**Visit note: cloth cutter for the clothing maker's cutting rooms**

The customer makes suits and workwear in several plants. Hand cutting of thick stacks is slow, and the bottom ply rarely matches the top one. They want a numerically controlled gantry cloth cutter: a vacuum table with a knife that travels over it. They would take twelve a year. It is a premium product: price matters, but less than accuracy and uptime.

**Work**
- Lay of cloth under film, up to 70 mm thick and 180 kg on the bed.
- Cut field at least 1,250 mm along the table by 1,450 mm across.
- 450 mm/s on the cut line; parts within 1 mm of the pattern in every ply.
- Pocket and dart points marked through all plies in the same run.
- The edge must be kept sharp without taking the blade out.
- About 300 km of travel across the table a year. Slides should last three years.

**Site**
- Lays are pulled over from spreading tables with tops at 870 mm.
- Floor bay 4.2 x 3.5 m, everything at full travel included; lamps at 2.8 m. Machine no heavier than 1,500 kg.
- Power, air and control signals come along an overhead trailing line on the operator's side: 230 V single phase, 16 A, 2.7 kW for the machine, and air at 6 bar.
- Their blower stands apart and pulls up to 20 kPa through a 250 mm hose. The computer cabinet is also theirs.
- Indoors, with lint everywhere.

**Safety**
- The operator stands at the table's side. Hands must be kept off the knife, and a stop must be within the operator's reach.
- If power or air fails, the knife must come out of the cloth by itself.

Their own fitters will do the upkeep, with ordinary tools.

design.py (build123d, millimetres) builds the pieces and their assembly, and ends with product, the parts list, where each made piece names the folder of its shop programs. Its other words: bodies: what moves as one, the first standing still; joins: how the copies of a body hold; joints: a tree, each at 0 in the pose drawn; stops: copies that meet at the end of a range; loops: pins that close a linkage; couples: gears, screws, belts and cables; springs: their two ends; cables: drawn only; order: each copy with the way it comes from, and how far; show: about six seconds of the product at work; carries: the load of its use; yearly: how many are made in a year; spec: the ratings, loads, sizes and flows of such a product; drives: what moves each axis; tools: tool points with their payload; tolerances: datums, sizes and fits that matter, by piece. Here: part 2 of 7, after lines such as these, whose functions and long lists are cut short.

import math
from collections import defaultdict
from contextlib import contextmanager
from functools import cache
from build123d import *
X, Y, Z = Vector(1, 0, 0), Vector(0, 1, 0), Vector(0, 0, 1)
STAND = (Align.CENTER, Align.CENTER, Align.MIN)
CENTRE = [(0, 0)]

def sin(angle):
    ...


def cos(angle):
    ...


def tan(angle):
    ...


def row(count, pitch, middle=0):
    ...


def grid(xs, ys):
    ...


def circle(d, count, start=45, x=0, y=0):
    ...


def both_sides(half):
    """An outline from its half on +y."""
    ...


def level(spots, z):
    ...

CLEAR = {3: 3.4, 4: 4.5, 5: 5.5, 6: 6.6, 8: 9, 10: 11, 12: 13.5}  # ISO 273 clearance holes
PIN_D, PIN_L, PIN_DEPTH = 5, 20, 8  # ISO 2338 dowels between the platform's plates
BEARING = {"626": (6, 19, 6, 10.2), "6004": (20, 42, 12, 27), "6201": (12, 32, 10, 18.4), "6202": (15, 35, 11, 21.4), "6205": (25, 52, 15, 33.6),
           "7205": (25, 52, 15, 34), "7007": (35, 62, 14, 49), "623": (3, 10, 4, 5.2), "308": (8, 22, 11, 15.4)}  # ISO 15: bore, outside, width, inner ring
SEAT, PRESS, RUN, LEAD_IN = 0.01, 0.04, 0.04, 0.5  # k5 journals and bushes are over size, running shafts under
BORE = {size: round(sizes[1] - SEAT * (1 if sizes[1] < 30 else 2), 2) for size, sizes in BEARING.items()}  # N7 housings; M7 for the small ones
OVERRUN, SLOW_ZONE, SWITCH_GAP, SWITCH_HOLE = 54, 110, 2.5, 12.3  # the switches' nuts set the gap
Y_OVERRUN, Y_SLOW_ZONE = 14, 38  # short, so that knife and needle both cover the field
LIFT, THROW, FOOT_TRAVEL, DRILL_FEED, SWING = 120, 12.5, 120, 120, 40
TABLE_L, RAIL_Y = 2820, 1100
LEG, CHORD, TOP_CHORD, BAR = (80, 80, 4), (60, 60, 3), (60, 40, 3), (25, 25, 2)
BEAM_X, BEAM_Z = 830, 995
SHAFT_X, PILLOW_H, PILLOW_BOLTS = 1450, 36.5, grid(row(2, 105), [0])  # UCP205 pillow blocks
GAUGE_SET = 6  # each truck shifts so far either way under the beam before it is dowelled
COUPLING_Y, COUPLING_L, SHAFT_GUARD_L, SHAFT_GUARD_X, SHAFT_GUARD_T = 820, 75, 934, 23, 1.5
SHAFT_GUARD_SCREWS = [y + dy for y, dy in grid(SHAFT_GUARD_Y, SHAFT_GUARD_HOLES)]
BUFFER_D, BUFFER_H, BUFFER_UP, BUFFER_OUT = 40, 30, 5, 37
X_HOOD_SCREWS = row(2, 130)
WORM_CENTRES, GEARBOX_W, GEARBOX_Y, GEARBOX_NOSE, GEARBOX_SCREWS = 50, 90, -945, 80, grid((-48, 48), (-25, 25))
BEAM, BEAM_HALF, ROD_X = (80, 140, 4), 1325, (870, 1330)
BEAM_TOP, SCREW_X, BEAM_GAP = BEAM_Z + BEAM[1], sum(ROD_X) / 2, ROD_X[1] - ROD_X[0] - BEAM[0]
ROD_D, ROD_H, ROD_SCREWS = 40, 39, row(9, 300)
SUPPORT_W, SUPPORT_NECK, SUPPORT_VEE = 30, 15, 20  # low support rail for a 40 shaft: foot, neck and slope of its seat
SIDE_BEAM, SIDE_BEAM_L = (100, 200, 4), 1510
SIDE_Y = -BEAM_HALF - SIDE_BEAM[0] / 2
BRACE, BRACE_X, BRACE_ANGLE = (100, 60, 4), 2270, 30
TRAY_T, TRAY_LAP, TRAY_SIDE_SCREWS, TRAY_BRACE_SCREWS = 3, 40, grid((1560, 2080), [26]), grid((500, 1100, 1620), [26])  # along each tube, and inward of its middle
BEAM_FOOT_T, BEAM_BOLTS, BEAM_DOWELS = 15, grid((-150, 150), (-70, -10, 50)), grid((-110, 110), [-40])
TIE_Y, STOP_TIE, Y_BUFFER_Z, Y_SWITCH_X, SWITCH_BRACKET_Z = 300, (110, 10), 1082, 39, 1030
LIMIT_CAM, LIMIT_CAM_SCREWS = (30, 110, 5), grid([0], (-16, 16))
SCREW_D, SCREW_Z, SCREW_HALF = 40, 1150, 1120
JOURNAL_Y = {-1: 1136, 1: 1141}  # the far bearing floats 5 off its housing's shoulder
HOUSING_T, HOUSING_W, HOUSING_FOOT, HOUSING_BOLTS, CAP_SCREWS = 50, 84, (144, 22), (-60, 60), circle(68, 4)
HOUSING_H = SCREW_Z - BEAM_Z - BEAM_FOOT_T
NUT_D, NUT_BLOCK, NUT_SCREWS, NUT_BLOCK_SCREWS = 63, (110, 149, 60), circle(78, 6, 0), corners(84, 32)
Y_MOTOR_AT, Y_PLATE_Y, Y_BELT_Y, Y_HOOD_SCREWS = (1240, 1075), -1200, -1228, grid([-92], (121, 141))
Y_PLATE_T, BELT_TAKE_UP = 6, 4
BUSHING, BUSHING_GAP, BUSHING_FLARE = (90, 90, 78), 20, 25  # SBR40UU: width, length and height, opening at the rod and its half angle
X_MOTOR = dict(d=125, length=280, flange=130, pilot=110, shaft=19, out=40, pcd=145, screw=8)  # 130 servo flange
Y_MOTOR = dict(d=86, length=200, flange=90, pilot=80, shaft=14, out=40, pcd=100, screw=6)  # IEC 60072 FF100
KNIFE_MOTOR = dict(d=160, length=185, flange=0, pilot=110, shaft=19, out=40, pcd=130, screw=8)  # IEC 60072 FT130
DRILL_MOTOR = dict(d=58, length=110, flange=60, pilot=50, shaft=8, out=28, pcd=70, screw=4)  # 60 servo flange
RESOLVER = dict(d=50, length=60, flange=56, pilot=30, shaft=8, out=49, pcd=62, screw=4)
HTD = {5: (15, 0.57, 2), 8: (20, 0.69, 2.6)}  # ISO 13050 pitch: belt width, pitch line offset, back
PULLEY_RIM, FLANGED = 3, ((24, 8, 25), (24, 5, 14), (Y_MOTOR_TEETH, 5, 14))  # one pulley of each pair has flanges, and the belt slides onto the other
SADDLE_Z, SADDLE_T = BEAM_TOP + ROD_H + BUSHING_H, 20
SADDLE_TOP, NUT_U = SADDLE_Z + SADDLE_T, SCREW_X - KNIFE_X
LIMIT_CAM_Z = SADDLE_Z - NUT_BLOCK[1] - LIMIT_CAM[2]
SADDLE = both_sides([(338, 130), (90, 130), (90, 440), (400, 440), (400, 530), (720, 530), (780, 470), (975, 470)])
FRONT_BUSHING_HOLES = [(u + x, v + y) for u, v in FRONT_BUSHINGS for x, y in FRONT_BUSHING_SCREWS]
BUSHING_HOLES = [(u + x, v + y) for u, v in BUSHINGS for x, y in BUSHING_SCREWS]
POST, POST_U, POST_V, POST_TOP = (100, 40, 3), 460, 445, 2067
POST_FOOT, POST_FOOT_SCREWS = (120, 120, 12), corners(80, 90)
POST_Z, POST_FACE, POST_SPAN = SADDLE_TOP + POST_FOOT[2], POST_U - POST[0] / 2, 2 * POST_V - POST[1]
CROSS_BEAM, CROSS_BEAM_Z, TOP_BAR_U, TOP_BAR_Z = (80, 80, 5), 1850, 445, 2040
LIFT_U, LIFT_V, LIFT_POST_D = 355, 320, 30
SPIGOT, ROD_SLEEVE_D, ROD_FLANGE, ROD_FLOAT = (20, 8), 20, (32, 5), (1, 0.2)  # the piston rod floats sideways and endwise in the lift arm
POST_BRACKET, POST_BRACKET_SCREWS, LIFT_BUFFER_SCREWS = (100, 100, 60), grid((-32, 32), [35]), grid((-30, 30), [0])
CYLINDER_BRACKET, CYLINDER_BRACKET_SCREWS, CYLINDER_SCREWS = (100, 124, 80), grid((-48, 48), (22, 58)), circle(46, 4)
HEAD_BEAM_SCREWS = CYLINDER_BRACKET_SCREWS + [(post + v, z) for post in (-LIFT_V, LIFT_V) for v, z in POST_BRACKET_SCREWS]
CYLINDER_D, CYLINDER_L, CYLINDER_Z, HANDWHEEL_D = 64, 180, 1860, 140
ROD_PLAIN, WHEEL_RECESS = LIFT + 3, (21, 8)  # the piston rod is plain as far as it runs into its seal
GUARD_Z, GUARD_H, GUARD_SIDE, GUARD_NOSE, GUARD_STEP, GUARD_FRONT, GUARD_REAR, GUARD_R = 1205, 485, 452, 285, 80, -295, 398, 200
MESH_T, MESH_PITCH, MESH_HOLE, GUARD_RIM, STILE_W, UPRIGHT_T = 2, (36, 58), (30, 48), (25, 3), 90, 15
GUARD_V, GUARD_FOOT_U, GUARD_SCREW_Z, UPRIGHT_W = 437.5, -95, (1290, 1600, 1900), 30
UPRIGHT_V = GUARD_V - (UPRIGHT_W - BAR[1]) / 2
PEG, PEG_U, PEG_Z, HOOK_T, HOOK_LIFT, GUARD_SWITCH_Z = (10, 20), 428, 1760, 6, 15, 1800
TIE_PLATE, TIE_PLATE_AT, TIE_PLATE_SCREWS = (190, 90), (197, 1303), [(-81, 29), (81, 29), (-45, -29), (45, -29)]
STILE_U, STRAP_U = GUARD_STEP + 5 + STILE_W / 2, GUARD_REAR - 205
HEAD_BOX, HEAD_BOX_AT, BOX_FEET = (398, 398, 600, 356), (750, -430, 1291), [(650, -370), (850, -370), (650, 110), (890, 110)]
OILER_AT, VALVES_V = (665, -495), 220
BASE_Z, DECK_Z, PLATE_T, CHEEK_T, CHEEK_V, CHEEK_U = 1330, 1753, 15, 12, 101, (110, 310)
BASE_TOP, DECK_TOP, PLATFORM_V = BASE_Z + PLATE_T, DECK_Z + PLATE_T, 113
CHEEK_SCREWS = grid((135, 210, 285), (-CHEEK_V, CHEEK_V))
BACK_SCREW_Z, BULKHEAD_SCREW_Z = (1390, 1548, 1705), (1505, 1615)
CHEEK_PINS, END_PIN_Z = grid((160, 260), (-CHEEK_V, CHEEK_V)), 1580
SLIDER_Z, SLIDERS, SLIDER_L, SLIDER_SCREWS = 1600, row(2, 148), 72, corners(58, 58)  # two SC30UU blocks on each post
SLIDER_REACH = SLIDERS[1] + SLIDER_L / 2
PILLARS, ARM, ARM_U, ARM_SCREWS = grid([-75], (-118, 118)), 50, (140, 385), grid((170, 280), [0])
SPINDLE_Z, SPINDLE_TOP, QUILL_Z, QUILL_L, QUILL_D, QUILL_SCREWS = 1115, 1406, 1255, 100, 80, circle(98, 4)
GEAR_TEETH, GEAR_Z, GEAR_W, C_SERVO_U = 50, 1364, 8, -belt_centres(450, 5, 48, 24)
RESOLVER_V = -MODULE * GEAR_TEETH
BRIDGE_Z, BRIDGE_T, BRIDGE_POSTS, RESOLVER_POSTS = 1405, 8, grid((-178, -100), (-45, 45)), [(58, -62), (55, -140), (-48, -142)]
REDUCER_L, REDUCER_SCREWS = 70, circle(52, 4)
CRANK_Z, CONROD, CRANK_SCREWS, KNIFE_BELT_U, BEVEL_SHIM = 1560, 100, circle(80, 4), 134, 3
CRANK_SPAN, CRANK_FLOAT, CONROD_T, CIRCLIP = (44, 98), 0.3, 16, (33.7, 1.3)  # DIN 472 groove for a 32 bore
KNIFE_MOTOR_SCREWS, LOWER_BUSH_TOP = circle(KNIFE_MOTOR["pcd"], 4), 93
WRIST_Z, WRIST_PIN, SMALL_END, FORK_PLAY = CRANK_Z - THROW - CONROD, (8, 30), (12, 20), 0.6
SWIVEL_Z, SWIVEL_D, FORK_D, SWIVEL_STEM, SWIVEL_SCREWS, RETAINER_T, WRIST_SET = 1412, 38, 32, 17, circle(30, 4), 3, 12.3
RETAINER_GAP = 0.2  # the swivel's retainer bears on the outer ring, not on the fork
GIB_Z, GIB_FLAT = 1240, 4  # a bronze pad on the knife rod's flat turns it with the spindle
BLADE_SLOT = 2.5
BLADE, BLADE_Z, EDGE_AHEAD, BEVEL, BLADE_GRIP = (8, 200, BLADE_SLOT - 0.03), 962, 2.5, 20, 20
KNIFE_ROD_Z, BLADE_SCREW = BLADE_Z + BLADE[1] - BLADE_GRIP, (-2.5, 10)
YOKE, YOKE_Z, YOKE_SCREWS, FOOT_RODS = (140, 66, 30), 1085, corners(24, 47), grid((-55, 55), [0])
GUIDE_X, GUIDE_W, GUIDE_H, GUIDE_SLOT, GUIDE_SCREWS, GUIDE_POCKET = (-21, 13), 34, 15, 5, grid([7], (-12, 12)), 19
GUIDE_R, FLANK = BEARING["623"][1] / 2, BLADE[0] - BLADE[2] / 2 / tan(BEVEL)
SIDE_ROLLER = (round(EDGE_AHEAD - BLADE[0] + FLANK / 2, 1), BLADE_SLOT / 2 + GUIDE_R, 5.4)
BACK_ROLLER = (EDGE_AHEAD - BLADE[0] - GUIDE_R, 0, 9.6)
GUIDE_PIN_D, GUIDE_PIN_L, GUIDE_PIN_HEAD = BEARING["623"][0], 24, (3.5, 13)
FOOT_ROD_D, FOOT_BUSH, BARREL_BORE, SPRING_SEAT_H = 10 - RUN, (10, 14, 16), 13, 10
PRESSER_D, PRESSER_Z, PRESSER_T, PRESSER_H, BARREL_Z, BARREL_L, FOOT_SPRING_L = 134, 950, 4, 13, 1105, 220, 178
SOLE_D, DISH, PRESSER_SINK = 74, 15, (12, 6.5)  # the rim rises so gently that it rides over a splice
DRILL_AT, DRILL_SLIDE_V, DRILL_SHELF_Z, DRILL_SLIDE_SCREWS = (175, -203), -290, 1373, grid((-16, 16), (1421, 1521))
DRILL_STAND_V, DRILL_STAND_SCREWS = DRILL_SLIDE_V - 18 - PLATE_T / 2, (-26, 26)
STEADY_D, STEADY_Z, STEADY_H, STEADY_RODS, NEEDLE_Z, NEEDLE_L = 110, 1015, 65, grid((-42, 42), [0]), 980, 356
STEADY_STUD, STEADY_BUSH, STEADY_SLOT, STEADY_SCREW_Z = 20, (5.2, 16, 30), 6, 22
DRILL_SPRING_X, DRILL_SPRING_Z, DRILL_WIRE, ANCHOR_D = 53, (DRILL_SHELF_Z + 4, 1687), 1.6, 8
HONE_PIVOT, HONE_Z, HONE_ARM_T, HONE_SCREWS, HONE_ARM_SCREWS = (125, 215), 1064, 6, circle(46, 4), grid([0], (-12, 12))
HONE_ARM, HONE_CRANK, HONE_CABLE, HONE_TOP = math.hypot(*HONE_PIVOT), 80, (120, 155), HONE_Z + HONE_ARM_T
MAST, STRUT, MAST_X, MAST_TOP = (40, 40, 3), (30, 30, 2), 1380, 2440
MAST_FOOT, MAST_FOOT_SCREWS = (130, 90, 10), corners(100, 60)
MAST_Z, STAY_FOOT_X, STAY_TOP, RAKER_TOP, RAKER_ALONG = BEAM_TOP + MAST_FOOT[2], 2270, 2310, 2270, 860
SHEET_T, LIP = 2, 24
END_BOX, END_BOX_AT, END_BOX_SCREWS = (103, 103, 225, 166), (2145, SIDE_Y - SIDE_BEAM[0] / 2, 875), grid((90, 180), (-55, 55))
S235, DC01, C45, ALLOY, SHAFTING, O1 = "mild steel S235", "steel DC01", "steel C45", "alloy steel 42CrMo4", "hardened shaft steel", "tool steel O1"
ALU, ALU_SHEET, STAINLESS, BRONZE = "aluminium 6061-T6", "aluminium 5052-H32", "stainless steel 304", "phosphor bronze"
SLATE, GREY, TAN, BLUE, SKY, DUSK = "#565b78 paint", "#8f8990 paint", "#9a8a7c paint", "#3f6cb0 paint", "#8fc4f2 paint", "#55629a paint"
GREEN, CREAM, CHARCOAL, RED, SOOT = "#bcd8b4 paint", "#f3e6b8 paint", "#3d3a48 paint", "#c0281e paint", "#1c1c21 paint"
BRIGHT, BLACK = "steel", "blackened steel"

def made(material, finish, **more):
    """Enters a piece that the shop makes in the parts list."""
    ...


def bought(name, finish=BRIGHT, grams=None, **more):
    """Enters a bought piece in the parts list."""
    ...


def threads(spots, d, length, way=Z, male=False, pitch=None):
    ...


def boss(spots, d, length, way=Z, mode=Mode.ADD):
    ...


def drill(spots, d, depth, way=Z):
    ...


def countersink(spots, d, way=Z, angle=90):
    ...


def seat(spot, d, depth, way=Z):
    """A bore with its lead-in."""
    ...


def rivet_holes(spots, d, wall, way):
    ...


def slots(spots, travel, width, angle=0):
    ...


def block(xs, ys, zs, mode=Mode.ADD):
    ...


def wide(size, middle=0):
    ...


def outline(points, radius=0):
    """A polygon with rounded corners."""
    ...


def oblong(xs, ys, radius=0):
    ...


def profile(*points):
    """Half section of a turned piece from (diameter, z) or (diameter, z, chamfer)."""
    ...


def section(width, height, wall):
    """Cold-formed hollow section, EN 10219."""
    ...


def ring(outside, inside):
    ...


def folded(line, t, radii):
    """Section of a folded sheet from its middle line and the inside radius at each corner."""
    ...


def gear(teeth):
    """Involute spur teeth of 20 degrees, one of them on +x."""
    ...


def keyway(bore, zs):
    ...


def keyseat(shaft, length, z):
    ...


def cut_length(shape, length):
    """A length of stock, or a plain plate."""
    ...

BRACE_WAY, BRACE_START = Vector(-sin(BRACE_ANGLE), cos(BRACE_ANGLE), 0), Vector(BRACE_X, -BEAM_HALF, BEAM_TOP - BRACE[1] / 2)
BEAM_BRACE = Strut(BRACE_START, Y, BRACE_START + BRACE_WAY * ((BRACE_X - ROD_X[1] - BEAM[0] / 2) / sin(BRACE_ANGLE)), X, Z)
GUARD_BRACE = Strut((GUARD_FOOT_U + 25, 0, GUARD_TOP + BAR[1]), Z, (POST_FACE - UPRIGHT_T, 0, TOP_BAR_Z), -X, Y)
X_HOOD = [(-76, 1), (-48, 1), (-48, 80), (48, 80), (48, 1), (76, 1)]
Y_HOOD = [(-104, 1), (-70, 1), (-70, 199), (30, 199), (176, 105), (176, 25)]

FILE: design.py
X_HOOD_W, Y_HOOD_W, Y_HOOD_Y = 44, 36, 131


@made(DC01, BLUE)
def make_x_hood_side():
    return cut_length(outline(X_HOOD[1:5], 3), SHEET_T)


@made(DC01, BLUE)
def make_y_hood_side():
    return cut_length(outline([*Y_HOOD[1:5], (Y_HOOD[5][0], 1)], 3), SHEET_T)


@made(DC01, BLUE)
def make_x_hood_back():
    return cut_length(outline([*X_HOOD[1:5], (15, 1), (15, 59), (-15, 59), (-15, 1)], 3), SHEET_T)


@made(DC01, BLUE)
def make_y_hood_back():
    return cut_length(outline([*Y_HOOD[1:4], (155, 118), (73, 118), (73, 1), (12, 1), (12, 152), (-12, 152), (-12, 1)], 3), SHEET_T)


@made(DC01, BLUE)
def make_x_belt_hood():
    with BuildPart() as piece:
        extrude(folded(X_HOOD, SHEET_T, [SHEET_T] * 4), X_HOOD_W / 2, both=True)
        drill([(x, 0, 0) for x in X_HOOD_SCREWS], CLEAR[5], SHEET_T, Y)
    return piece.part


# ======== Beam and Y drive
def beam_tube():
    extrude(section(*BEAM), BEAM_HALF, both=True)
    drill([(0, BEAM[1] / 2, z) for z in ROD_SCREWS], CLEAR[8], BEAM[2], -Y)
    drill([(0, -BEAM[1] / 2, z) for z in ROD_SCREWS], 22, BEAM[2], Y)  # way for screw and driver


@made(S235, BLUE)
def make_front_beam_tube():
    with BuildPart() as piece:
        beam_tube()
    return piece.part


@made(S235, BLUE)
def make_rear_beam_tube():
    with BuildPart() as piece:
        beam_tube()
        rivet_holes([(SHAFT_GUARD_X, -BEAM[1] / 2, -y) for y in SHAFT_GUARD_SCREWS], 6, BEAM[2], Y)
    return piece.part


@made(S235, BLUE)
def make_side_member():
    with BuildPart() as piece:
        extrude(section(*SIDE_BEAM), SIDE_BEAM_L)
        rivet_holes([(y, SIDE_BEAM[1] / 2, at + x - BEAM_X) for at in (MAST_X, STAY_FOOT_X) for x, y in MAST_FOOT_SCREWS], 8, SIDE_BEAM[2], -Y)
        rivet_holes([(y, SIDE_BEAM[1] / 2, x - BEAM_X) for x, y in TRAY_SIDE_SCREWS], 6, SIDE_BEAM[2], -Y)
        rivet_holes([(-SIDE_BEAM[0] / 2, END_BOX_AT[2] + up - BEAM_TOP + SIDE_BEAM[1] / 2, END_BOX_AT[0] - along - BEAM_X) for up, along in END_BOX_SCREWS], 6, SIDE_BEAM[2], X)
    return piece.part


@made(S235, BLUE)
def make_side_member_cap():
    return cut_length(oblong(wide(SIDE_BEAM[0] - 3), wide(SIDE_BEAM[1] - 3), 7), 3)


@made(S235, BLUE)
def make_beam_end():
    return cut_length(oblong(wide(BEAM_GAP + 2 * BEAM[0]), (0, BEAM[1]), 8), 6)


@made(S235, BLUE)
def make_beam_brace():
    with BuildPart() as piece:
        add(BEAM_BRACE.of(section(*BRACE)))
        rivet_holes([(y, BRACE[1] / 2, RAKER_ALONG + x) for x, y in MAST_FOOT_SCREWS], 8, BRACE[2], -Y)
        rivet_holes([(inward, BRACE[1] / 2, along) for along, inward in TRAY_BRACE_SCREWS], 6, BRACE[2], -Y)
    return piece.part


def on_brace(along, inward):
    spot = BRACE_START + BRACE_WAY * along + Z.cross(BRACE_WAY) * inward
    return spot.X, spot.Y


TRAY_SCREWS = [(x, SIDE_Y + y) for x, y in TRAY_SIDE_SCREWS], [on_brace(*spot) for spot in TRAY_BRACE_SCREWS]


@made(ALU_SHEET, BLUE)
def make_loop_tray():
    """Covers the X drive behind the beam; the slack of the hanging bundle lies on it, clear of the bed and the rail."""
    front, side, lap, clear = ROD_X[1] + 20, -BEAM_HALF - TRAY_LAP, BRACE[0] / 2 - TRAY_LAP, BRACE[0] / 2 + 2
    before, behind = wide(MAST_FOOT[0] + 20, RAKER_ALONG)
    edge = [on_brace(*spot) for spot in ((160, lap), (before, lap), (before, clear), (behind, clear), (behind, lap), (1700, lap))]
    cable_way = [(front, -1205), (MAST_X + 110, -1205), (MAST_X + 110, side)]
    motor = SHAFT_X + GEARBOX_NOSE
    with BuildPart() as piece:
        extrude(outline([*cable_way, (edge[0][0], side), *edge, (front, edge[-1][1])], 8), TRAY_T)
        extrude(oblong((motor - 22, motor + X_MOTOR["length"] + 8), wide(X_MOTOR["flange"] + 14, GEARBOX_Y), 8), TRAY_T, mode=Mode.SUBTRACT)
        drill(sum(TRAY_SCREWS, []), CLEAR[6], TRAY_T)
    return piece.part


@made(S235, BLUE)
def make_beam_tie():
    return cut_length(section(*CHORD), BEAM_GAP)


@made(S235, BLUE)
def make_stop_tie():
    with BuildPart() as piece:
        extrude(oblong(wide(BEAM_GAP), (0, STOP_TIE[0])), STOP_TIE[1])
        drill([(0, Y_BUFFER_Z - BEAM_Z)], CLEAR[8], STOP_TIE[1])
        window = oblong(wide(LIMIT_CAM[0] + 8, Y_SWITCH_X), wide(LIMIT_CAM[2] + 10, LIMIT_CAM_Z + LIMIT_CAM[2] / 2 - BEAM_Z), 3)
        extrude(window, STOP_TIE[1], mode=Mode.SUBTRACT)  # the limit cam passes
    return piece.part


@made(S235, BLUE)
def make_switch_bracket():
    with BuildPart() as piece:
        extrude(oblong(wide(34), (-Y_SLOW_ZONE - 18, BUFFER_H + Y_OVERRUN + (NUT_BLOCK[2] - LIMIT_CAM[1]) / 2)), 6)
        drill(grid([0], (0, -Y_SLOW_ZONE)), SWITCH_HOLE, 6)
    return piece.part


@made(S235, BLACK)
def make_limit_cam():
    """The steel that the Y slow-down and limit switches sense."""
    with BuildPart() as piece:
        extrude(oblong(wide(LIMIT_CAM[0]), wide(LIMIT_CAM[1]), 3), LIMIT_CAM[2])
        drill(LIMIT_CAM_SCREWS, CLEAR[5], LIMIT_CAM[2])
        countersink(level(LIMIT_CAM_SCREWS, LIMIT_CAM[2]), 11.2, -Z)
    return piece.part


@made(S235, BLUE)
def make_beam_foot():
    """Lies on a truck, with y outward. The slots set the gauge on the rails; the dowel holes are then reamed through foot and truck."""
    with BuildPart() as piece:
        extrude(oblong(wide(BEAM_GAP), (-100, 160)), BEAM_FOOT_T)
        extrude(slots(BEAM_BOLTS, 2 * GAUGE_SET, CLEAR[12], 90), BEAM_FOOT_T, mode=Mode.SUBTRACT)
        drill(BEAM_DOWELS, 10, BEAM_FOOT_T)
        drill(grid(HOUSING_BOLTS, [SCREW_HALF + HOUSING_T / 2 - RAIL_Y]), 12, BEAM_FOOT_T)
        drill([(-x, y) for x, y in Y_HOOD_SCREWS], 5, BEAM_FOOT_T)
    return piece.part


@made(S235, BLUE)
def make_y_motor_plate():
    """The motor drops in with its pulley on, and slides in the slots to tension the belt."""
    with BuildPart() as piece:
        with BuildSketch():
            add(oblong((-65, 50), (BEAM_Z + BEAM_FOOT_T - Y_MOTOR_AT[1], 55)))
            SlotCenterToCenter(BELT_TAKE_UP, Y_MOTOR["pilot"] + 0.3, mode=Mode.SUBTRACT)
            Rectangle(Y_MOTOR["shaft"] + 4, 60, align=(Align.CENTER, Align.MIN), mode=Mode.SUBTRACT)
            with Locations(*circle(Y_MOTOR["pcd"], 4)):
                SlotCenterToCenter(BELT_TAKE_UP, CLEAR[6], mode=Mode.SUBTRACT)
        extrude(amount=Y_PLATE_T)
    return piece.part


@made(DC01, BLUE)
def make_y_belt_hood():
    with BuildPart() as piece:
        extrude(folded(Y_HOOD, SHEET_T, [SHEET_T] * 4), Y_HOOD_W / 2, both=True)
        drill([(x, 0, y - Y_HOOD_Y) for x, y in Y_HOOD_SCREWS], CLEAR[5], SHEET_T, Y)
    return piece.part


VEE = ROD_H - ROD_D / 2 / cos(SUPPORT_VEE)
SUPPORT_TOP = VEE + SUPPORT_NECK / 2 * tan(SUPPORT_VEE)
SUPPORT_FLANK = [(SUPPORT_W / 2, 0), (SUPPORT_W / 2, SUPPORT_TOP - (SUPPORT_W - SUPPORT_NECK) / 2 / tan(BUSHING_FLARE)), (SUPPORT_NECK / 2, SUPPORT_TOP)]
ROD_SUPPORT = [*SUPPORT_FLANK, (0, VEE), *[(-x, y) for x, y in reversed(SUPPORT_FLANK)]]


@bought("low shaft support rail for a 40 shaft, centre height 39, 2650 long, drilled at 300", "aluminium", material="aluminium 6063-T6")
def make_rod_support():
    # Levelled on shims, which are left off
    with BuildPart() as piece:
        extrude(outline(ROD_SUPPORT), BEAM_HALF, both=True)
        drill([(0, 0, z) for z in ROD_SCREWS], CLEAR[8], ROD_H, Y)
    return piece.part


@bought("hardened and ground shaft 40 h6 x 2650 with radial M8 threads at 300", material=SHAFTING, threads=threads([(0, -ROD_D / 2, z) for z in ROD_SCREWS], 8, 19, Y))
def make_guide_rod():
    """The front rod is set to a straightedge, and the rear one is tightened as the saddle runs along."""
    with BuildPart() as piece:
        Cylinder(ROD_D / 2, 2 * BEAM_HALF)
        drill([(0, -ROD_D / 2, z) for z in ROD_SCREWS], 8, 19, Y)
    return piece.part


@made(ALU, BLUE)
def make_screw_housing():
    """Footed bearing housing; the bore opens outward, at z = 0."""
    half, foot = HOUSING_W / 2, HOUSING_FOOT[1] - HOUSING_H
    side = [(half, half), (half, foot), (HOUSING_FOOT[0] / 2, foot), (HOUSING_FOOT[0] / 2, -HOUSING_H)]
    with BuildPart() as piece:
        extrude(outline(side + [(-x, y) for x, y in reversed(side)]), HOUSING_T)
        fillet([e for e in piece.edges().filter_by(Axis.Z) if abs(e.center().X) < half + 1], 8.5)
        drill(CENTRE, 46, HOUSING_T)
        seat((0, 0, 0), BEARING["7205"][1], SCREW_HALF + HOUSING_T - JOURNAL_Y[-1])  # H7
        drill(CAP_SCREWS, 6, 17)
        drill([(x, -HOUSING_H, HOUSING_T / 2) for x in HOUSING_BOLTS], CLEAR[12], HOUSING_FOOT[1], Y)
    return piece.part


CAP_GAP = 0.3  # the cap bears on the outer rings, not on the housing


@made(C45, BLACK)
def make_bearing_cap():
    with BuildPart() as piece:
        revolve(profile((44, -4 - CAP_GAP), (51.9, -4 - CAP_GAP, LEAD_IN), (51.9, 0), (82, 0), (82, 8, 1), (44, 8)))
        drill(CAP_SCREWS, CLEAR[6], 8)
    return piece.part


@made(C45, BRIGHT)
def make_screw_spacer():
    return cut_length(ring(32, 25.2), 14)


@made(ALU, GREEN)
def make_nut_housing():
    (width, height, length), top = NUT_BLOCK, SADDLE_Z - SCREW_Z
    with BuildPart() as piece:
        extrude(oblong(wide(width), (top - height, top)), length)
        seat((0, 0, length), NUT_D, length, -Z)
        drill(level(NUT_SCREWS, length), 8, 22, -Z)
        drill([(x, top, length / 2 + y) for x, y in NUT_BLOCK_SCREWS], 10, 22, -Y)
        drill([(-width / 2, 0, length / 2)], 3.2, width / 2, X)  # oil way
        drill([(Y_SWITCH_X, top - height, length / 2 + y) for _, y in LIMIT_CAM_SCREWS], 5, 15, Y)
    return piece.part


# ======== Carriage, head frame and guard
@made(ALU, GREEN)
def make_saddle():
    with BuildPart() as piece:
        extrude(outline(SADDLE, 10), SADDLE_T)
        for us, vs in (((390, 490), wide(520)), ((530, 620), wide(720)), ((770, 860), wide(640))):  # windows
            extrude(oblong(us, vs, 20), SADDLE_T, mode=Mode.SUBTRACT)
        drill(BUSHING_HOLES + [(NUT_U + x, y) for x, y in NUT_BLOCK_SCREWS], CLEAR[10], SADDLE_T)
        countersink(level(BUSHING_HOLES, SADDLE_T), 22.4, -Z)
        drill(FRONT_BUSHING_HOLES, CLEAR[12], SADDLE_T)
        countersink(level(FRONT_BUSHING_HOLES, SADDLE_T), 26.88, -Z)
        drill([(POST_U + x, v + y) for v in (-POST_V, POST_V) for x, y in POST_FOOT_SCREWS], 10, SADDLE_T)
        drill(grid([LIFT_U], (-LIFT_V, LIFT_V)), CLEAR[12], SADDLE_T)
        for v in (-LIFT_V, LIFT_V):
            seat((LIFT_U, v, SADDLE_T), SPIGOT[0], SPIGOT[1] + 2, -Z)
            countersink([(LIFT_U, v, SADDLE_T - SPIGOT[1] - 2)], SPIGOT[0], -Z, 118)
        drill(BOX_FEET, 8, SADDLE_T)
        drill(grid(row(2, 60, OILER_AT[0]), [OILER_AT[1]]), 5, SADDLE_T)
        drill([(DRILL_AT[0] + x, DRILL_STAND_V) for x in DRILL_STAND_SCREWS], CLEAR[8], SADDLE_T)
        with Locations(DRILL_AT):
            drill(CENTRE, 46, SADDLE_T)
            drill(STEADY_RODS, CLEAR[6], SADDLE_T)
        drill([HONE_PIVOT, HONE_CABLE], 14, SADDLE_T)
        with Locations(HONE_PIVOT):
            drill(HONE_SCREWS, CLEAR[5], SADDLE_T)
    return piece.part


@made(S235, GREEN)
def make_post_foot():
    with BuildPart() as piece:
        extrude(oblong(wide(POST_FOOT[0]), wide(POST_FOOT[1]), 6), POST_FOOT[2])
        drill(POST_FOOT_SCREWS, CLEAR[10], POST_FOOT[2])
    return piece.part


GUARD_SWITCH_HOLE = (PEG_U - POST_U, POST[1] / 2, GUARD_SWITCH_Z - POST_Z)


def head_post(side):
    with BuildPart() as piece:
        extrude(section(*POST), POST_TOP - POST_Z)
        rivet_holes([(-POST[0] / 2, side * (GUARD_V - POST_V), z - POST_Z) for z in GUARD_SCREW_Z], 6, POST[2], X)
        drill([(PEG_U - POST_U, -side * POST[1] / 2, PEG_Z - POST_Z)], PEG[0] + 0.1, POST[2], Y * side)
        if side > 0:  # the guard switch screws through both walls
            drill([GUARD_SWITCH_HOLE], 12, POST[1], -Y)
    return piece.part


@made(S235, GREEN)
def make_near_post():
    return head_post(-1)


@made(S235, GREEN, threads=threads([GUARD_SWITCH_HOLE], 12, POST[1], -Y, pitch=1))
def make_far_post():
    return head_post(1)


@made(S235, GREEN)
def make_guard_peg():
    with BuildPart() as piece:
        boss(CENTRE, *PEG)
    return piece.part


@made(S235, GREEN)
def make_post_cap():
    return cut_length(oblong(wide(POST[0]), wide(POST[1]), 2 * POST[2]), 3)


@made(S235, GREEN)
def make_head_beam():
    with BuildPart() as piece:
        extrude(section(*CROSS_BEAM), POST_SPAN / 2, both=True)
        rivet_holes([(-CROSS_BEAM[0] / 2, z - CROSS_BEAM[1] / 2, v) for v, z in HEAD_BEAM_SCREWS], 8, CROSS_BEAM[2], X)
    return piece.part


@made(S235, GREY)
def make_top_bar():
    return cut_length(section(*BAR), POST_SPAN)


@made(DC01, CHARCOAL)
def make_head_screen():
    return cut_length(oblong(wide(POST_SPAN - 20), (0, TOP_BAR_Z - CROSS_BEAM_Z - CROSS_BEAM[1])), SHEET_T)


@made(S235, GREY)
def make_valve_shelf():
    with BuildPart() as piece:
        extrude(oblong((-40, 30), wide(130), 5), 6)
        drill(grid([10], row(2, 100)), 5, 6)
    return piece.part


@made(SHAFTING, "chrome")
def make_lift_post():
    """Its spigot stands in a reamed seat of the saddle."""
    length, d, deep = CROSS_BEAM_Z + POST_BRACKET[2] - SADDLE_TOP, SPIGOT[0] - 2 * SEAT, SPIGOT[1]
    with BuildPart() as piece:
        revolve(profile((0, -deep), (d, -deep, LEAD_IN), (d, 0), (LIFT_POST_D, 0), (LIFT_POST_D, length, 1), (0, length)))
        drill([(0, 0, -deep)], 12, 28 + deep)
    return piece.part


BRACKET_BACK = POST_FACE - LIFT_U


@made(ALU, GREEN)
def make_post_bracket():
    length, width, height = POST_BRACKET
    with BuildPart() as piece:
        extrude(oblong((BRACKET_BACK - length, BRACKET_BACK), wide(width)), height)
        fillet(piece.edges().filter_by(Axis.Z).group_by(Axis.X)[0], 10)
        seat((0, 0, 0), LIFT_POST_D, height)
        drill(LIFT_BUFFER_SCREWS, CLEAR[6], height)
        drill([(BRACKET_BACK, v, z) for v, z in POST_BRACKET_SCREWS], CLEAR[8], length, -X)
    return piece.part


@made(ALU, GREEN)
def make_cylinder_bracket():
    (length, width, height), floor = CYLINDER_BRACKET, CYLINDER_Z - CROSS_BEAM_Z
    with BuildPart() as piece:
        extrude(oblong((BRACKET_BACK - length, BRACKET_BACK), wide(width)), height)
        fillet(piece.edges().filter_by(Axis.Z).group_by(Axis.X)[0], 6)
        seat((0, 0, height), CYLINDER_D + 1, height - floor, -Z)
        drill(CENTRE, 24, floor)
        drill(CYLINDER_SCREWS, CLEAR[6], floor)
        drill([(BRACKET_BACK, v, z) for v, z in CYLINDER_BRACKET_SCREWS], CLEAR[8], length, -X)
    return piece.part


@made(ALU, RED, threads=threads(level(CENTRE, WHEEL_RECESS[1]), 20, 28 - WHEEL_RECESS[1], pitch=1.5))
def make_depth_wheel():
    """Screws along the piston rod and lands on the cylinder: it sets how deep the knife goes."""
    bore, deep = WHEEL_RECESS
    with BuildPart() as piece:
        revolve(profile((bore, 0), (44, 0, 1), (44, 8), (HANDWHEEL_D, 8, 5), (HANDWHEEL_D, 28, 5), (20, 28), (20, deep), (bore, deep)))
        drill(level(circle(88, 5), 8), 25, 20)
    return piece.part


def diamonds(length):
    """Middles of the mesh's openings in a blank of that length."""
    columns, rows = int((length - 14 - MESH_HOLE[0]) / (MESH_PITCH[0] / 2)) + 1, 14
    return [(s, z) for i, s in enumerate(row(columns, MESH_PITCH[0] / 2, length / 2))
            for k, z in enumerate(row(rows, MESH_PITCH[1] / 2, GUARD_H / 2)) if (i + k) % 2]


DIAMOND = [(MESH_HOLE[0] / 2, 0), (0, MESH_HOLE[1] / 2), (-MESH_HOLE[0] / 2, 0), (0, -MESH_HOLE[1] / 2)]


def flat_mesh(length):
    with BuildPart() as piece:
        with BuildSketch():
            Rectangle(length, GUARD_H, align=Align.MIN)
            with Locations(*diamonds(length)):
                Polygon(*DIAMOND, mode=Mode.SUBTRACT)
        extrude(amount=MESH_T)
    return piece.part


@made(DC01, GREEN)
def make_side_mesh():
    return flat_mesh(GUARD_REAR - GUARD_STEP - 5)


@made(DC01, GREEN)
def make_step_mesh():
    return flat_mesh(GUARD_SIDE - GUARD_NOSE - 13)


NOSE_R = GUARD_R - MESH_T / 2
NOSE_RUNS = (GUARD_STEP - GUARD_FRONT - GUARD_R, NOSE_R * math.pi / 2, GUARD_NOSE - GUARD_R)
NOSE_LINE = [(GUARD_STEP, GUARD_NOSE - MESH_T / 2), (GUARD_FRONT + MESH_T / 2, GUARD_NOSE - MESH_T / 2), (GUARD_FRONT + MESH_T / 2, 0)]


def on_nose(s, z):
    """The plane that touches the nose mesh, s along it."""
    angle = 90 + math.degrees(min(max(s - NOSE_RUNS[0], 0), NOSE_RUNS[1]) / NOSE_R)
    out = Vector(cos(angle), sin(angle), 0)
    beyond = min(s - NOSE_RUNS[0], 0) + max(s - NOSE_RUNS[0] - NOSE_RUNS[1], 0)
    return Plane(Vector(GUARD_FRONT + GUARD_R, GUARD_NOSE - GUARD_R, z) + out * NOSE_R + Z.cross(out) * beyond, Z.cross(out), out)


@made(DC01, GREEN)
def make_nose_mesh():
    punch = Pos(0, 0, -4) * cut_length(outline(DIAMOND), 8)
    with BuildPart() as piece:
        extrude(folded(NOSE_LINE, MESH_T, [GUARD_R - MESH_T]), GUARD_H)
        with Locations(*[on_nose(s, z).location for s, z in diamonds(sum(NOSE_RUNS))]):
            add(punch, mode=Mode.SUBTRACT)
    return piece.part


RIM_LINE = [(GUARD_REAR, GUARD_SIDE + 1.5), (GUARD_STEP - 1.5, GUARD_SIDE + 1.5), (GUARD_STEP - 1.5, GUARD_NOSE + 1.5),
            (GUARD_FRONT - 1.5, GUARD_NOSE + 1.5), (GUARD_FRONT - 1.5, 0)]
RIM_RADII = (4, 4, GUARD_R)
STILE_H = GUARD_H - 2 * GUARD_RIM[0]


@made(S235, GREEN)
def make_guard_rim():
    return cut_length(folded(RIM_LINE, GUARD_RIM[1], RIM_RADII), GUARD_RIM[0])

def under_tie_plate(sign, u):
    """The tie plate's front or rear screws, seen from a piece that stands at u on the lower rim."""
    return [(TIE_PLATE_AT[0] + x - u, TIE_PLATE_AT[1] + z - GUARD_Z - GUARD_RIM[0]) for x, z in TIE_PLATE_SCREWS if x * sign > 0]


@made(S235, GREEN)
def make_guard_stile():
    with BuildPart() as piece:
        extrude(oblong(wide(STILE_W), (0, STILE_H)), GUARD_RIM[1])
        drill(under_tie_plate(-1, STILE_U), 5, GUARD_RIM[1])
    return piece.part


@made(S235, GREEN)
def make_front_stile():
    """Its eye takes a hook to lift the guard."""
    with BuildPart() as piece:
        extrude(oblong(wide(STILE_W), (0, STILE_H)), GUARD_RIM[1])
        drill([(0, STILE_H - 18)], 14, GUARD_RIM[1])
    return piece.part


@made(S235, GREEN)
def make_guard_strap():
    reach = GUARD_REAR - STRAP_U
    with BuildPart() as piece:
        extrude(outline([(0, 0), (32, 0), (reach, 235), (reach, 278)]), GUARD_RIM[1])
        drill(under_tie_plate(1, STRAP_U), 5, GUARD_RIM[1])
    return piece.part


@made(S235, GREEN)
def make_guard_tie_plate():
    with BuildPart() as piece:
        extrude(oblong(wide(TIE_PLATE[0]), wide(TIE_PLATE[1]), 6), GUARD_RIM[1])
        drill(TIE_PLATE_SCREWS, CLEAR[6], GUARD_RIM[1])
    return piece.part


@made(S235, GREEN)
def make_guard_gusset():
    return cut_length(outline([(0, 0), (140, 0), (140, 200), (125, 200), (0, 25)]), GUARD_RIM[1])


@made(S235, GREEN)
def make_guard_fender():
    return cut_length(oblong(wide(40), wide(20)), 85)


@made(S235, GREEN)
def make_guard_upright():
    with BuildPart() as piece:
        extrude(oblong(wide(UPRIGHT_T), wide(UPRIGHT_W)), POST_TOP - POST_Z - 5)
        drill([(-UPRIGHT_T / 2, GUARD_V - UPRIGHT_V, z - POST_Z - 5) for z in GUARD_SCREW_Z], CLEAR[6], UPRIGHT_T, X)
    return piece.part


@made(S235, GREEN)
def make_guard_hook():
    """Hangs the guard on a post's peg while its screws are out. The guard switch senses the far one."""
    front, half, top = POST_FACE - UPRIGHT_T - PEG_U, PEG[0] / 2 + 0.5, GUARD_SWITCH_Z - PEG_Z + 15
    low = PEG[0] / 2 + 1 - HOOK_LIFT
    notch = [(-half - 1, low), (-half, PEG[0] / 2), (half, PEG[0] / 2), (half, low)]
    return cut_length(outline([(front, low), *notch, (20, low), (20, top), (front, top)], 3), HOOK_T)


@made(S235, GREEN)
def make_guard_rail():
    return cut_length(section(*BAR), POST_FACE - UPRIGHT_T - GUARD_FOOT_U)


@made(S235, GREEN)
def make_guard_stub():
    return cut_length(section(*BAR), GUARD_V - GUARD_NOSE)


@made(S235, GREEN)
def make_guard_brace():
    return GUARD_BRACE.of(section(*BAR))


# ======== Lift platform
@made(ALU, GREEN)
def make_platform_base():
    with BuildPart() as piece:
        extrude(outline(both_sides([(-200, 65), (-95, 158), (75, 158), (75, PLATFORM_V), (CHEEK_U[1], PLATFORM_V)]), 8), PLATE_T)
        drill(CENTRE, QUILL_D + 0.3, PLATE_T)
        drill(QUILL_SCREWS + BRIDGE_POSTS + RESOLVER_POSTS, 6, PLATE_T)
        drill(CHEEK_PINS, PIN_D, PLATE_T)
        drill(CHEEK_SCREWS, CLEAR[6], PLATE_T)
        drill(PILLARS, CLEAR[8], PLATE_T)
    return piece.part


@made(ALU, GREEN)
def make_cheek():
    height, middle = DECK_Z - BASE_TOP, CHEEK_T / 2
    with BuildPart() as piece:
        extrude(oblong(CHEEK_U, (0, height)), CHEEK_T)
        drill(grid([sum(CHEEK_U) / 2], row(2, 170, height / 2)), 90, CHEEK_T)  # hand holes
        for y, way in ((0, Y), (height, -Y)):
            drill([(u, y, middle) for u, v in CHEEK_SCREWS if v > 0], 6, 20, way)
        drill([(CHEEK_U[0], z - BASE_TOP, middle) for z in BULKHEAD_SCREW_Z], 6, 20, X)
        drill([(CHEEK_U[1], z - BASE_TOP, middle) for z in BACK_SCREW_Z], 6, 20, -X)
        drill([(u, 0, middle) for u, v in CHEEK_PINS if v > 0], PIN_D, PIN_DEPTH + 3, Y)
        for u, way in zip(CHEEK_U, (X, -X)):
            drill([(u, END_PIN_Z - BASE_TOP, middle)], PIN_D, PIN_DEPTH + 3, way)
    return piece.part


@made(ALU, GREEN)
def make_back_plate():
    wing = [(LIFT_V + 45, -SLIDER_REACH - 6), (LIFT_V + 45, SLIDER_REACH), (250, SLIDER_REACH)]
    half = [(PLATFORM_V, BASE_Z - SLIDER_Z), (PLATFORM_V, -220), *wing, (PLATFORM_V, DECK_Z - SLIDER_Z)]
    with BuildPart() as piece:
        extrude(outline(half + [(-v, z) for v, z in reversed(half)], 8), PLATE_T)
        extrude(oblong(wide(130), (-198, 82), 30), PLATE_T, mode=Mode.SUBTRACT)
        drill([(v, z - SLIDER_Z) for v, z in grid((-CHEEK_V, CHEEK_V), BACK_SCREW_Z)], CLEAR[6], PLATE_T)
        drill([(post + v, up + z) for post, up in grid((-LIFT_V, LIFT_V), SLIDERS) for v, z in SLIDER_SCREWS], CLEAR[8], PLATE_T)
        drill(grid((-CHEEK_V, CHEEK_V), [END_PIN_Z - SLIDER_Z]), PIN_D, PLATE_T)
    return piece.part


@made(ALU, GREEN)
def make_bulkhead():
    with BuildPart() as piece:
        extrude(oblong(wide(2 * PLATFORM_V), wide(140), 8), PLATE_T)
        drill(CENTRE, 64.3, PLATE_T)
        drill(CRANK_SCREWS, 6, PLATE_T)
        drill([(v, z - CRANK_Z) for v, z in grid((-CHEEK_V, CHEEK_V), BULKHEAD_SCREW_Z)], CLEAR[6], PLATE_T)
        drill(grid((-CHEEK_V, CHEEK_V), [END_PIN_Z - CRANK_Z]), PIN_D, PLATE_T)
    return piece.part


@made(ALU, GREEN)
def make_motor_deck():
    with BuildPart() as piece:
        extrude(outline(both_sides([(-95, 138), (20, 138), (75, PLATFORM_V), (CHEEK_U[1], PLATFORM_V)]), 8), PLATE_T)
        drill(CENTRE, KNIFE_MOTOR["pilot"] + 0.3, PLATE_T)
        drill(CHEEK_SCREWS, CLEAR[6], PLATE_T)
        drill(PILLARS + KNIFE_MOTOR_SCREWS, CLEAR[8], PLATE_T)
        drill(ARM_SCREWS, 8, PLATE_T)
    return piece.part


@made(ALU, GREEN)
def make_pillar():
    height = DECK_Z - BASE_TOP
    with BuildPart() as piece:
        Cylinder(25 / 2, height, align=STAND)
        drill(CENTRE, 8, 21)
        drill([(0, 0, height)], 8, 21, -Z)
    return piece.part


@made(ALU, GREEN)
def make_lift_arm():
    with BuildPart() as piece:
        extrude(oblong(wide(ARM), wide(ARM)), ARM_U[1] - ARM_U[0])
        drill([(0, -ARM / 2, u - ARM_U[0]) for u, _ in ARM_SCREWS], CLEAR[8], ARM, Y)
        drill([(0, -ARM / 2, LIFT_U - ARM_U[0])], ROD_SLEEVE_D + 2 * ROD_FLOAT[0], ARM, Y)
    return piece.part


@made(C45, BRIGHT)
def make_rod_sleeve():
    """The piston rod's screw clamps two end to end, and the arm floats between their flanges."""
    (flange, t), length = ROD_FLANGE, (ARM + ROD_FLOAT[1]) / 2
    with BuildPart() as piece:
        revolve(profile((12.2, -t), (flange, -t), (flange, 0), (ROD_SLEEVE_D, 0), (ROD_SLEEVE_D, length, LEAD_IN), (12.2, length)))
    return piece.part


# ======== Knife spindle and C drive
@made(ALU, "aluminium")
def make_spindle_housing():
    bore, deep, flange = BORE["7007"], BEARING["7007"][2], BASE_TOP - QUILL_Z
    with BuildPart() as piece:
        revolve(profile((bore, 0, LEAD_IN), (QUILL_D, 0, 1), (QUILL_D, flange), (116, flange), (116, QUILL_L, 1), (bore, QUILL_L, LEAD_IN),
                        (bore, QUILL_L - deep), (56, QUILL_L - deep), (56, deep), (bore, deep)))
        drill(level(QUILL_SCREWS, flange), CLEAR[6], QUILL_L - flange)
    return piece.part


C_BELT_Z = GEAR_Z + GEAR_W + PULLEY_RIM + HTD[5][0] / 2
SPINDLE_NUT_Z, SPINDLE_KEY_Z = 2 * C_BELT_Z - GEAR_Z - GEAR_W, 1374


@made(ALLOY, BRIGHT, threads=threads([(0, 0, SPINDLE_TOP - SPINDLE_Z)], 35, 15, -Z, True, 1.5))
def make_spindle():
    length, shoulder = SPINDLE_TOP - SPINDLE_Z, QUILL_Z - SPINDLE_Z
    with BuildPart() as piece:
        revolve(profile((16, 0, LEAD_IN), (64, 0, 1), (64, 10, 1), (42, 10), (42, shoulder), (35 + SEAT, shoulder), (35 + SEAT, length, 1),
                        (16, length, LEAD_IN), (16, length - 25), (14, length - 25), (14, LOWER_BUSH_TOP), (16, LOWER_BUSH_TOP)))
        drill(YOKE_SCREWS, CLEAR[5], 10)
        drill([(0, -25, KNIFE_ROD_Z + BLADE_SCREW[1] - SPINDLE_Z)], 13, 50, Y)  # way to the blade's screw
        drill([(0, 0, GIB_Z - SPINDLE_Z)], 12, 25, Y)
        keyseat(35, 28, SPINDLE_KEY_Z - SPINDLE_Z)
    return piece.part


@made(C45, BRIGHT)
def make_spindle_gear():
    hub = GEAR_Z - QUILL_Z - QUILL_L
    with BuildPart() as piece:
        extrude(gear(GEAR_TEETH), GEAR_W, dir=Z)
        boss(CENTRE, 48, hub, -Z)
        seat((0, 0, -hub), 35.1, hub + GEAR_W)
        keyway(35, (-hub, GEAR_W))
    return piece.part


@made("brass C360", "brass")
def make_resolver_gear():
    with BuildPart() as piece:
        extrude(gear(GEAR_TEETH), GEAR_W, dir=Z)
        boss(CENTRE, 26, 22)
        seat((0, 0, 22), RESOLVER["shaft"], 22, -Z)
        drill([(0, 0, 15)], 5, 13, -X)
    return piece.part


@made(ALU, "aluminium")
def make_servo_bridge():
    """Slides on its posts to tension the belt."""
    with BuildPart() as piece:
        extrude(oblong((-194, -84), wide(118), 8), BRIDGE_T)
        extrude(slots(BRIDGE_POSTS, BELT_TAKE_UP, CLEAR[6]), BRIDGE_T, mode=Mode.SUBTRACT)
        with Locations((C_SERVO_U, 0)):
            drill(CENTRE, 40.3, BRIDGE_T)
            drill(REDUCER_SCREWS, CLEAR[5], BRIDGE_T)
    return piece.part


@made(ALU, "aluminium")
def make_resolver_bridge():
    with BuildPart() as piece:
        extrude(outline([(-34, -66), (30, -66), (46, -48), (72, -48), (72, -154), (-60, -154), (-60, -130)], 8), BRIDGE_T)
        drill(RESOLVER_POSTS, CLEAR[6], BRIDGE_T)
        with Locations((0, RESOLVER_V)):
            drill(CENTRE, RESOLVER["pilot"] + 0.3, BRIDGE_T)
            drill(circle(RESOLVER["pcd"], 4), RESOLVER["screw"], BRIDGE_T)
    return piece.part


@made(ALU, "aluminium")
def make_bridge_post():
    return cut_length(ring(14, 8), BRIDGE_Z - BASE_TOP)


GUIDE_RECESS = oblong((GUIDE_X[0] - 1, GUIDE_X[1] + 1), wide(GUIDE_W + 2), 5)


@made(ALU, BLUE, threads=threads(level(FOOT_RODS, YOKE[2]), 20, 14, -Z, pitch=1.5))
def make_yoke():
    with BuildPart() as piece:
        extrude(oblong(wide(YOKE[0]), wide(YOKE[1]), 22), YOKE[2])
        extrude(GUIDE_RECESS, GUIDE_POCKET, mode=Mode.SUBTRACT)
        drill(CENTRE, 15, YOKE[2])
        drill(FOOT_RODS, FOOT_BUSH[1], YOKE[2])
        drill(level(FOOT_RODS, YOKE[2]), 20, 14, -Z)
        drill(YOKE_SCREWS, 5, YOKE[2])
        drill(GUIDE_SCREWS, CLEAR[4], YOKE[2])
        countersink(level(GUIDE_SCREWS, YOKE[2]), 8.96, -Z)
    return piece.part


@made(C45, BLACK, threads=threads(CENTRE, 20, 10, male=True, pitch=1.5))
def make_spring_barrel():
    """Holds the foot rod's upper bush and its spring."""
    _, seat_d, deep = FOOT_BUSH
    with BuildPart() as piece:
        revolve(profile((seat_d, 0, LEAD_IN), (20, 0, 1), (20, 7), (17.8, 7), (17.8, 10), (22, 10), (22, BARREL_L), (16, BARREL_L), (16, BARREL_L - 22),
                        (BARREL_BORE, BARREL_L - 22), (BARREL_BORE, deep + 1), (seat_d, deep + 1)))
    return piece.part


SPRING_SEAT_Z = BARREL_Z + FOOT_BUSH[2]
FOOT_ROD_L = SPRING_SEAT_Z - PRESSER_Z - PRESSER_H


@made(STAINLESS, "stainless steel")
def make_foot_rod():
    with BuildPart() as piece:
        revolve(profile((0, 0), (FOOT_ROD_D, 0, LEAD_IN), (FOOT_ROD_D, FOOT_ROD_L, LEAD_IN), (0, FOOT_ROD_L)))
        drill(CENTRE, 5, 15)
        drill([(0, 0, FOOT_ROD_L)], 5, 15, -Z)
    return piece.part


@made("brass C360", "brass")
def make_spring_seat():
    return cut_length(ring(BARREL_BORE - 0.5, 5.1), SPRING_SEAT_H)


@made(STAINLESS, "polished stainless steel")
def make_presser_foot():
    """A bowl that carries the lower blade guide on the lay."""
    rim = (PRESSER_D - SOLE_D) / 2 * tan(DISH)
    with BuildPart() as piece:
        revolve(profile((14, 0), (SOLE_D, 0), (PRESSER_D, rim), (PRESSER_D, PRESSER_H), (96, PRESSER_H), (SOLE_D - 2, PRESSER_T), (14, PRESSER_T)))
        drill(FOOT_RODS, CLEAR[5], PRESSER_H)
        drill(FOOT_RODS, *PRESSER_SINK)
        countersink(level(FOOT_RODS, PRESSER_SINK[1]), 11.2)
        drill(GUIDE_SCREWS, CLEAR[4], PRESSER_T)
        countersink(GUIDE_SCREWS, 8.96)
    return piece.part


BLADE_WAY = (BACK_ROLLER[0] - GUIDE_R, EDGE_AHEAD - 1.5)
GUIDE_WAYS = (slots([(sum(BLADE_WAY) / 2, 0)], BLADE_WAY[1] - BLADE_WAY[0], GUIDE_SLOT), slots([(SIDE_ROLLER[0], 0)], 2 * (SIDE_ROLLER[1] + GUIDE_R), GUIDE_SLOT, 90))
GUIDE_ROLLERS = {  # each roller's middle, the side that its pin comes from, and how far off that face is
    "left": (Vector(SIDE_ROLLER), X, GUIDE_X[1] - SIDE_ROLLER[0]),
    "right": (Vector(SIDE_ROLLER) - Y * 2 * SIDE_ROLLER[1], X, GUIDE_X[1] - SIDE_ROLLER[0]),
    "back": (Vector(BACK_ROLLER), Y, GUIDE_W / 2)}
GUIDE_PIN_HOLES = [(hub + out * face, -out, d, depth) for hub, out, face in GUIDE_ROLLERS.values()
                   for d, depth in ((GUIDE_PIN_HEAD[0], face - GUIDE_SLOT / 2), (GUIDE_PIN_D, GUIDE_W))]


@made(C45, BLACK)
def make_blade_guide():
    """One in the yoke and one in the foot, each set on the blade: a roller behind its back takes the feed, and two hold its flanks."""
    with BuildPart() as piece:
        extrude(oblong(GUIDE_X, wide(GUIDE_W), 4), GUIDE_H)
        for way in GUIDE_WAYS:
            extrude(way, GUIDE_H, mode=Mode.SUBTRACT)
        for spot, way, d, depth in GUIDE_PIN_HOLES:
            seat(spot, d, depth, way)
        drill(GUIDE_SCREWS, 4, GUIDE_H)
    return piece.part


@made(ALLOY, BRIGHT)
def make_roller_pin():
    """The g6 shank slides through the standing inner ring; only the u6 head is tight, pressed flush into the guide's near wall."""
    shank, head, shoulder = GUIDE_PIN_D - SEAT, GUIDE_PIN_HEAD[0] + 2 * SEAT, -GUIDE_PIN_HEAD[1]
    with BuildPart() as piece:
        revolve(profile((0, -GUIDE_PIN_L), (shank, -GUIDE_PIN_L, 0.4), (shank, shoulder), (head, shoulder + 2 * LEAD_IN), (head, 0), (0, 0)))
    return piece.part


@made(O1, BRIGHT)
def make_blade():
    width, length, t = BLADE
    land = t / 2 / tan(BEVEL)
    with BuildPart() as piece:
        extrude(Plane.XZ * outline([(0, t / 2), (-land, t), (-width, t), (-width, 0), (-land, 0)]), length, dir=Y)
        extrude(outline([(0, 0), (-width, width * tan(20)), (-width, 0)]), t, mode=Mode.SUBTRACT)
        drill([(BLADE_SCREW[0] - EDGE_AHEAD, length - BLADE_GRIP + BLADE_SCREW[1])], 3.1, t)  # off the middle: it fits one way only
    return piece.part


CLAMP_MOUTH, CLAMP_SINK = (BLADE_SCREW[0], -6, BLADE_SCREW[1]), 8.72


ROD_SHOULDER, ROD_FLAT = SWIVEL_Z - KNIFE_ROD_Z, wide(2 * THROW + 12, GIB_Z - THROW - KNIFE_ROD_Z)


@made(ALLOY, BRIGHT, threads=threads([(0, 0, ROD_SHOULDER + SWIVEL_STEM)], 8, 8, -Z, True))
def make_knife_rod():
    """One screw through the blade draws the slit shut on it; the stem is clamped in the swivel's bearing."""
    top = ROD_SHOULDER + SWIVEL_STEM
    with BuildPart() as piece:
        revolve(profile((0, 0), (12 - RUN, 0, LEAD_IN), (12 - RUN, ROD_SHOULDER), (8 + SEAT / 2, ROD_SHOULDER), (8 + SEAT / 2, top, LEAD_IN), (0, top)))
        block(wide(14), wide(BLADE_SLOT), (0, BLADE_GRIP), Mode.SUBTRACT)
        block(wide(14), (GIB_FLAT, 7), ROD_FLAT, Mode.SUBTRACT)
        drill([CLAMP_MOUTH], 3, 12, Y)
        drill([CLAMP_MOUTH], CLEAR[3], 6, Y)
        countersink([CLAMP_MOUTH], CLAMP_SINK, Y)
    return piece.part


FORK_Z, FORK_SLOT = wide(SMALL_END[1] + 2, WRIST_Z - SWIVEL_Z), CONROD_T + 2 * FORK_PLAY


@made("aluminium 7075-T6", "aluminium")
def make_swivel_fork():
    """Hangs on the wrist pin; the knife rod turns in its double-row bearing."""
    bore, deep, top = BORE["308"], BEARING["308"][2], FORK_Z[1]
    with BuildPart() as piece:
        revolve(profile((bore, RETAINER_GAP, LEAD_IN), (SWIVEL_D, RETAINER_GAP, LEAD_IN), (SWIVEL_D, 14), (FORK_D, 17), (FORK_D, top, LEAD_IN), (0, top),
                        (0, SWIVEL_STEM + 2), (18, SWIVEL_STEM + 2), (18, deep), (bore, deep)))
        block(wide(FORK_SLOT), wide(SWIVEL_D), FORK_Z, Mode.SUBTRACT)
        drill([(-FORK_D / 2, 0, WRIST_Z - SWIVEL_Z)], WRIST_PIN[0] - SEAT, FORK_D, X)
        drill([(WRIST_SET, 0, WRIST_Z - SWIVEL_Z)], 4, top)
        drill(SWIVEL_SCREWS, 3, 10)
    return piece.part


@made(ALU, "aluminium")
def make_swivel_retainer():
    with BuildPart() as piece:
        extrude(ring(SWIVEL_D + 2, 18), RETAINER_T)
        drill(SWIVEL_SCREWS, CLEAR[3], RETAINER_T)
        countersink(SWIVEL_SCREWS, 6.72)
    return piece.part


# ======== Knife crank
@made(ALU, "aluminium")
def make_crank_housing():
    """The front bearing is pressed in and locates the shaft; the rear one floats in an H7 seat."""
    bore, (_, loose, deep, _) = BORE["6004"], BEARING["6004"]
    floor = 78 - deep - CRANK_FLOAT
    with BuildPart() as piece:
        revolve(profile((bore, 0, LEAD_IN), (56, 0, 1), (56, 53), (96, 53, 1), (96, 63), (64, 63), (64, 78, 1), (loose, 78, LEAD_IN),
                        (loose, floor), (36, floor), (36, deep), (bore, deep)))
        drill(level(CRANK_SCREWS, 53), CLEAR[6], 10)
    return piece.part


@made(C45, BRIGHT)
def make_crank_spacer():
    return cut_length(ring(26, 20.2), CRANK_SPAN[1] - CRANK_SPAN[0])  # takes the locknut's force from one inner ring to the other


CRANK_WEB = [(-45, 45), (-8, 45), (2, 12), (24, 12)]  # the wide side is the counterweight


@made(ALLOY, BRIGHT, threads=threads([(0, 0, 119)], 20, 11, -Z, True, 1))
def make_crankshaft():
    """z is measured from the knife axis."""
    with BuildPart() as piece:
        boss([(0, 0, 10)], 76, 16)
        extrude(outline(both_sides(CRANK_WEB), 9), 26, mode=Mode.INTERSECT)
        revolve(profile((0, 26), (24, 26), (24, 32), (20 + SEAT, 32), (20 + SEAT, 119, 1), (14, 119), (14, 146, LEAD_IN), (0, 146)))
        drill([(THROW, 0, 10)], 8, 14)
        keyseat(14, 16, KNIFE_BELT_U)
    return piece.part


@made(ALLOY, BRIGHT)
def make_crank_pin():
    """A flanged sleeve that one screw draws against the web."""
    with BuildPart() as piece:
        revolve(profile((8.1, -5), (12 + SEAT, -5, LEAD_IN), (12 + SEAT, 5), (17, 5), (17, 10), (8.1, 10)))
    return piece.part


@made("aluminium 7075-T6", "aluminium")
def make_connecting_rod():
    """A shoulder and a circlip hold the big end's bearing; the small end takes a needle bearing."""
    half, ring_half = CONROD_T / 2, BEARING["6201"][2] / 2
    with BuildPart() as piece:
        with BuildSketch() as sketch:
            Circle(21)
            Rectangle(10, CONROD, align=(Align.CENTER, Align.MAX))
            with Locations((0, -CONROD)):
                Circle(SMALL_END[1] / 2)
            fillet([v for v in sketch.vertices() if 5 - CONROD < v.Y < -10], 12)
        extrude(amount=half, both=True)
        drill([(0, 0, -half)], 28, CONROD_T)
        seat((0, 0, -half), BORE["6201"], half + ring_half)
        drill([(0, 0, -ring_half)], *CIRCLIP, -Z)
        seat((0, -CONROD, -half), SMALL_END[0] - 2 * SEAT, CONROD_T)
    return piece.part


# ======== Marking drill and sharpener
@made(ALU, GREEN)
def make_drill_stand():
    ear, top = DRILL_SPRING_X, DRILL_SPRING_Z[1] - SADDLE_TOP
    with BuildPart() as piece:
        extrude(outline([(-42, 0), (42, 0), (42, 312), (ear + 12, top - 30), (ear + 12, top + 12), (ear - 16, top + 12), (5, 312), (-42, 312)], 7), PLATE_T)
        drill([(ear, top)], 5, PLATE_T)
        drill([(x, z - SADDLE_TOP) for x, z in DRILL_SLIDE_SCREWS], CLEAR[5], PLATE_T)
        drill([(x, 0, PLATE_T / 2) for x in DRILL_STAND_SCREWS], 8, 21, Y)
    return piece.part


@made(ALU, "aluminium")
def make_drill_shelf():
    reach = DRILL_SLIDE_V - DRILL_AT[1]
    with BuildPart() as piece:
        extrude(oblong(wide(70), (reach - 16, 35), 6), 8)
        drill(CENTRE, DRILL_MOTOR["pilot"] + 0.3, 8)
        drill(circle(DRILL_MOTOR["pcd"], 4), DRILL_MOTOR["screw"], 8)
        drill(grid((-15, 15), [reach]), CLEAR[5], 8)
        drill([(35, reach, 4)], 5, 13, -X)
    return piece.part


DRILL_SPRING_L = DRILL_SPRING_Z[1] - DRILL_SPRING_Z[0] - ANCHOR_D - DRILL_WIRE


@made("spring steel", BLACK)
def make_drill_spring():
    """86 coils, free length 162, a hook at each end: without air it holds the 24 N slide up with 36 N."""
    return cut_length(ring(16, 16 - 2 * DRILL_WIRE), DRILL_SPRING_L)


@made("phenolic laminate", "#6e4a38 plastic")
def make_drill_steady():
    """With its bush dropped, the needle leaves sideways through the slot."""
    _, bush, deep = STEADY_BUSH
    with BuildPart() as piece:
        revolve(profile((bush, 0), (STEADY_D, 0, 1), (STEADY_D, 14), (70, 14), (70, STEADY_H - STEADY_STUD),
                        (STEADY_D, STEADY_H - STEADY_STUD), (STEADY_D, STEADY_H, 1), (bush - 2, STEADY_H), (bush - 2, deep + 1 + tan(20)), (bush, deep + 1)))
        block(wide(STEADY_SLOT), (0, STEADY_D), (0, STEADY_H), Mode.SUBTRACT)
        drill(level(STEADY_RODS, STEADY_H), 8, STEADY_STUD, -Z)
        drill([(0, 0, STEADY_SCREW_Z)], 6, STEADY_D, -X)
    return piece.part
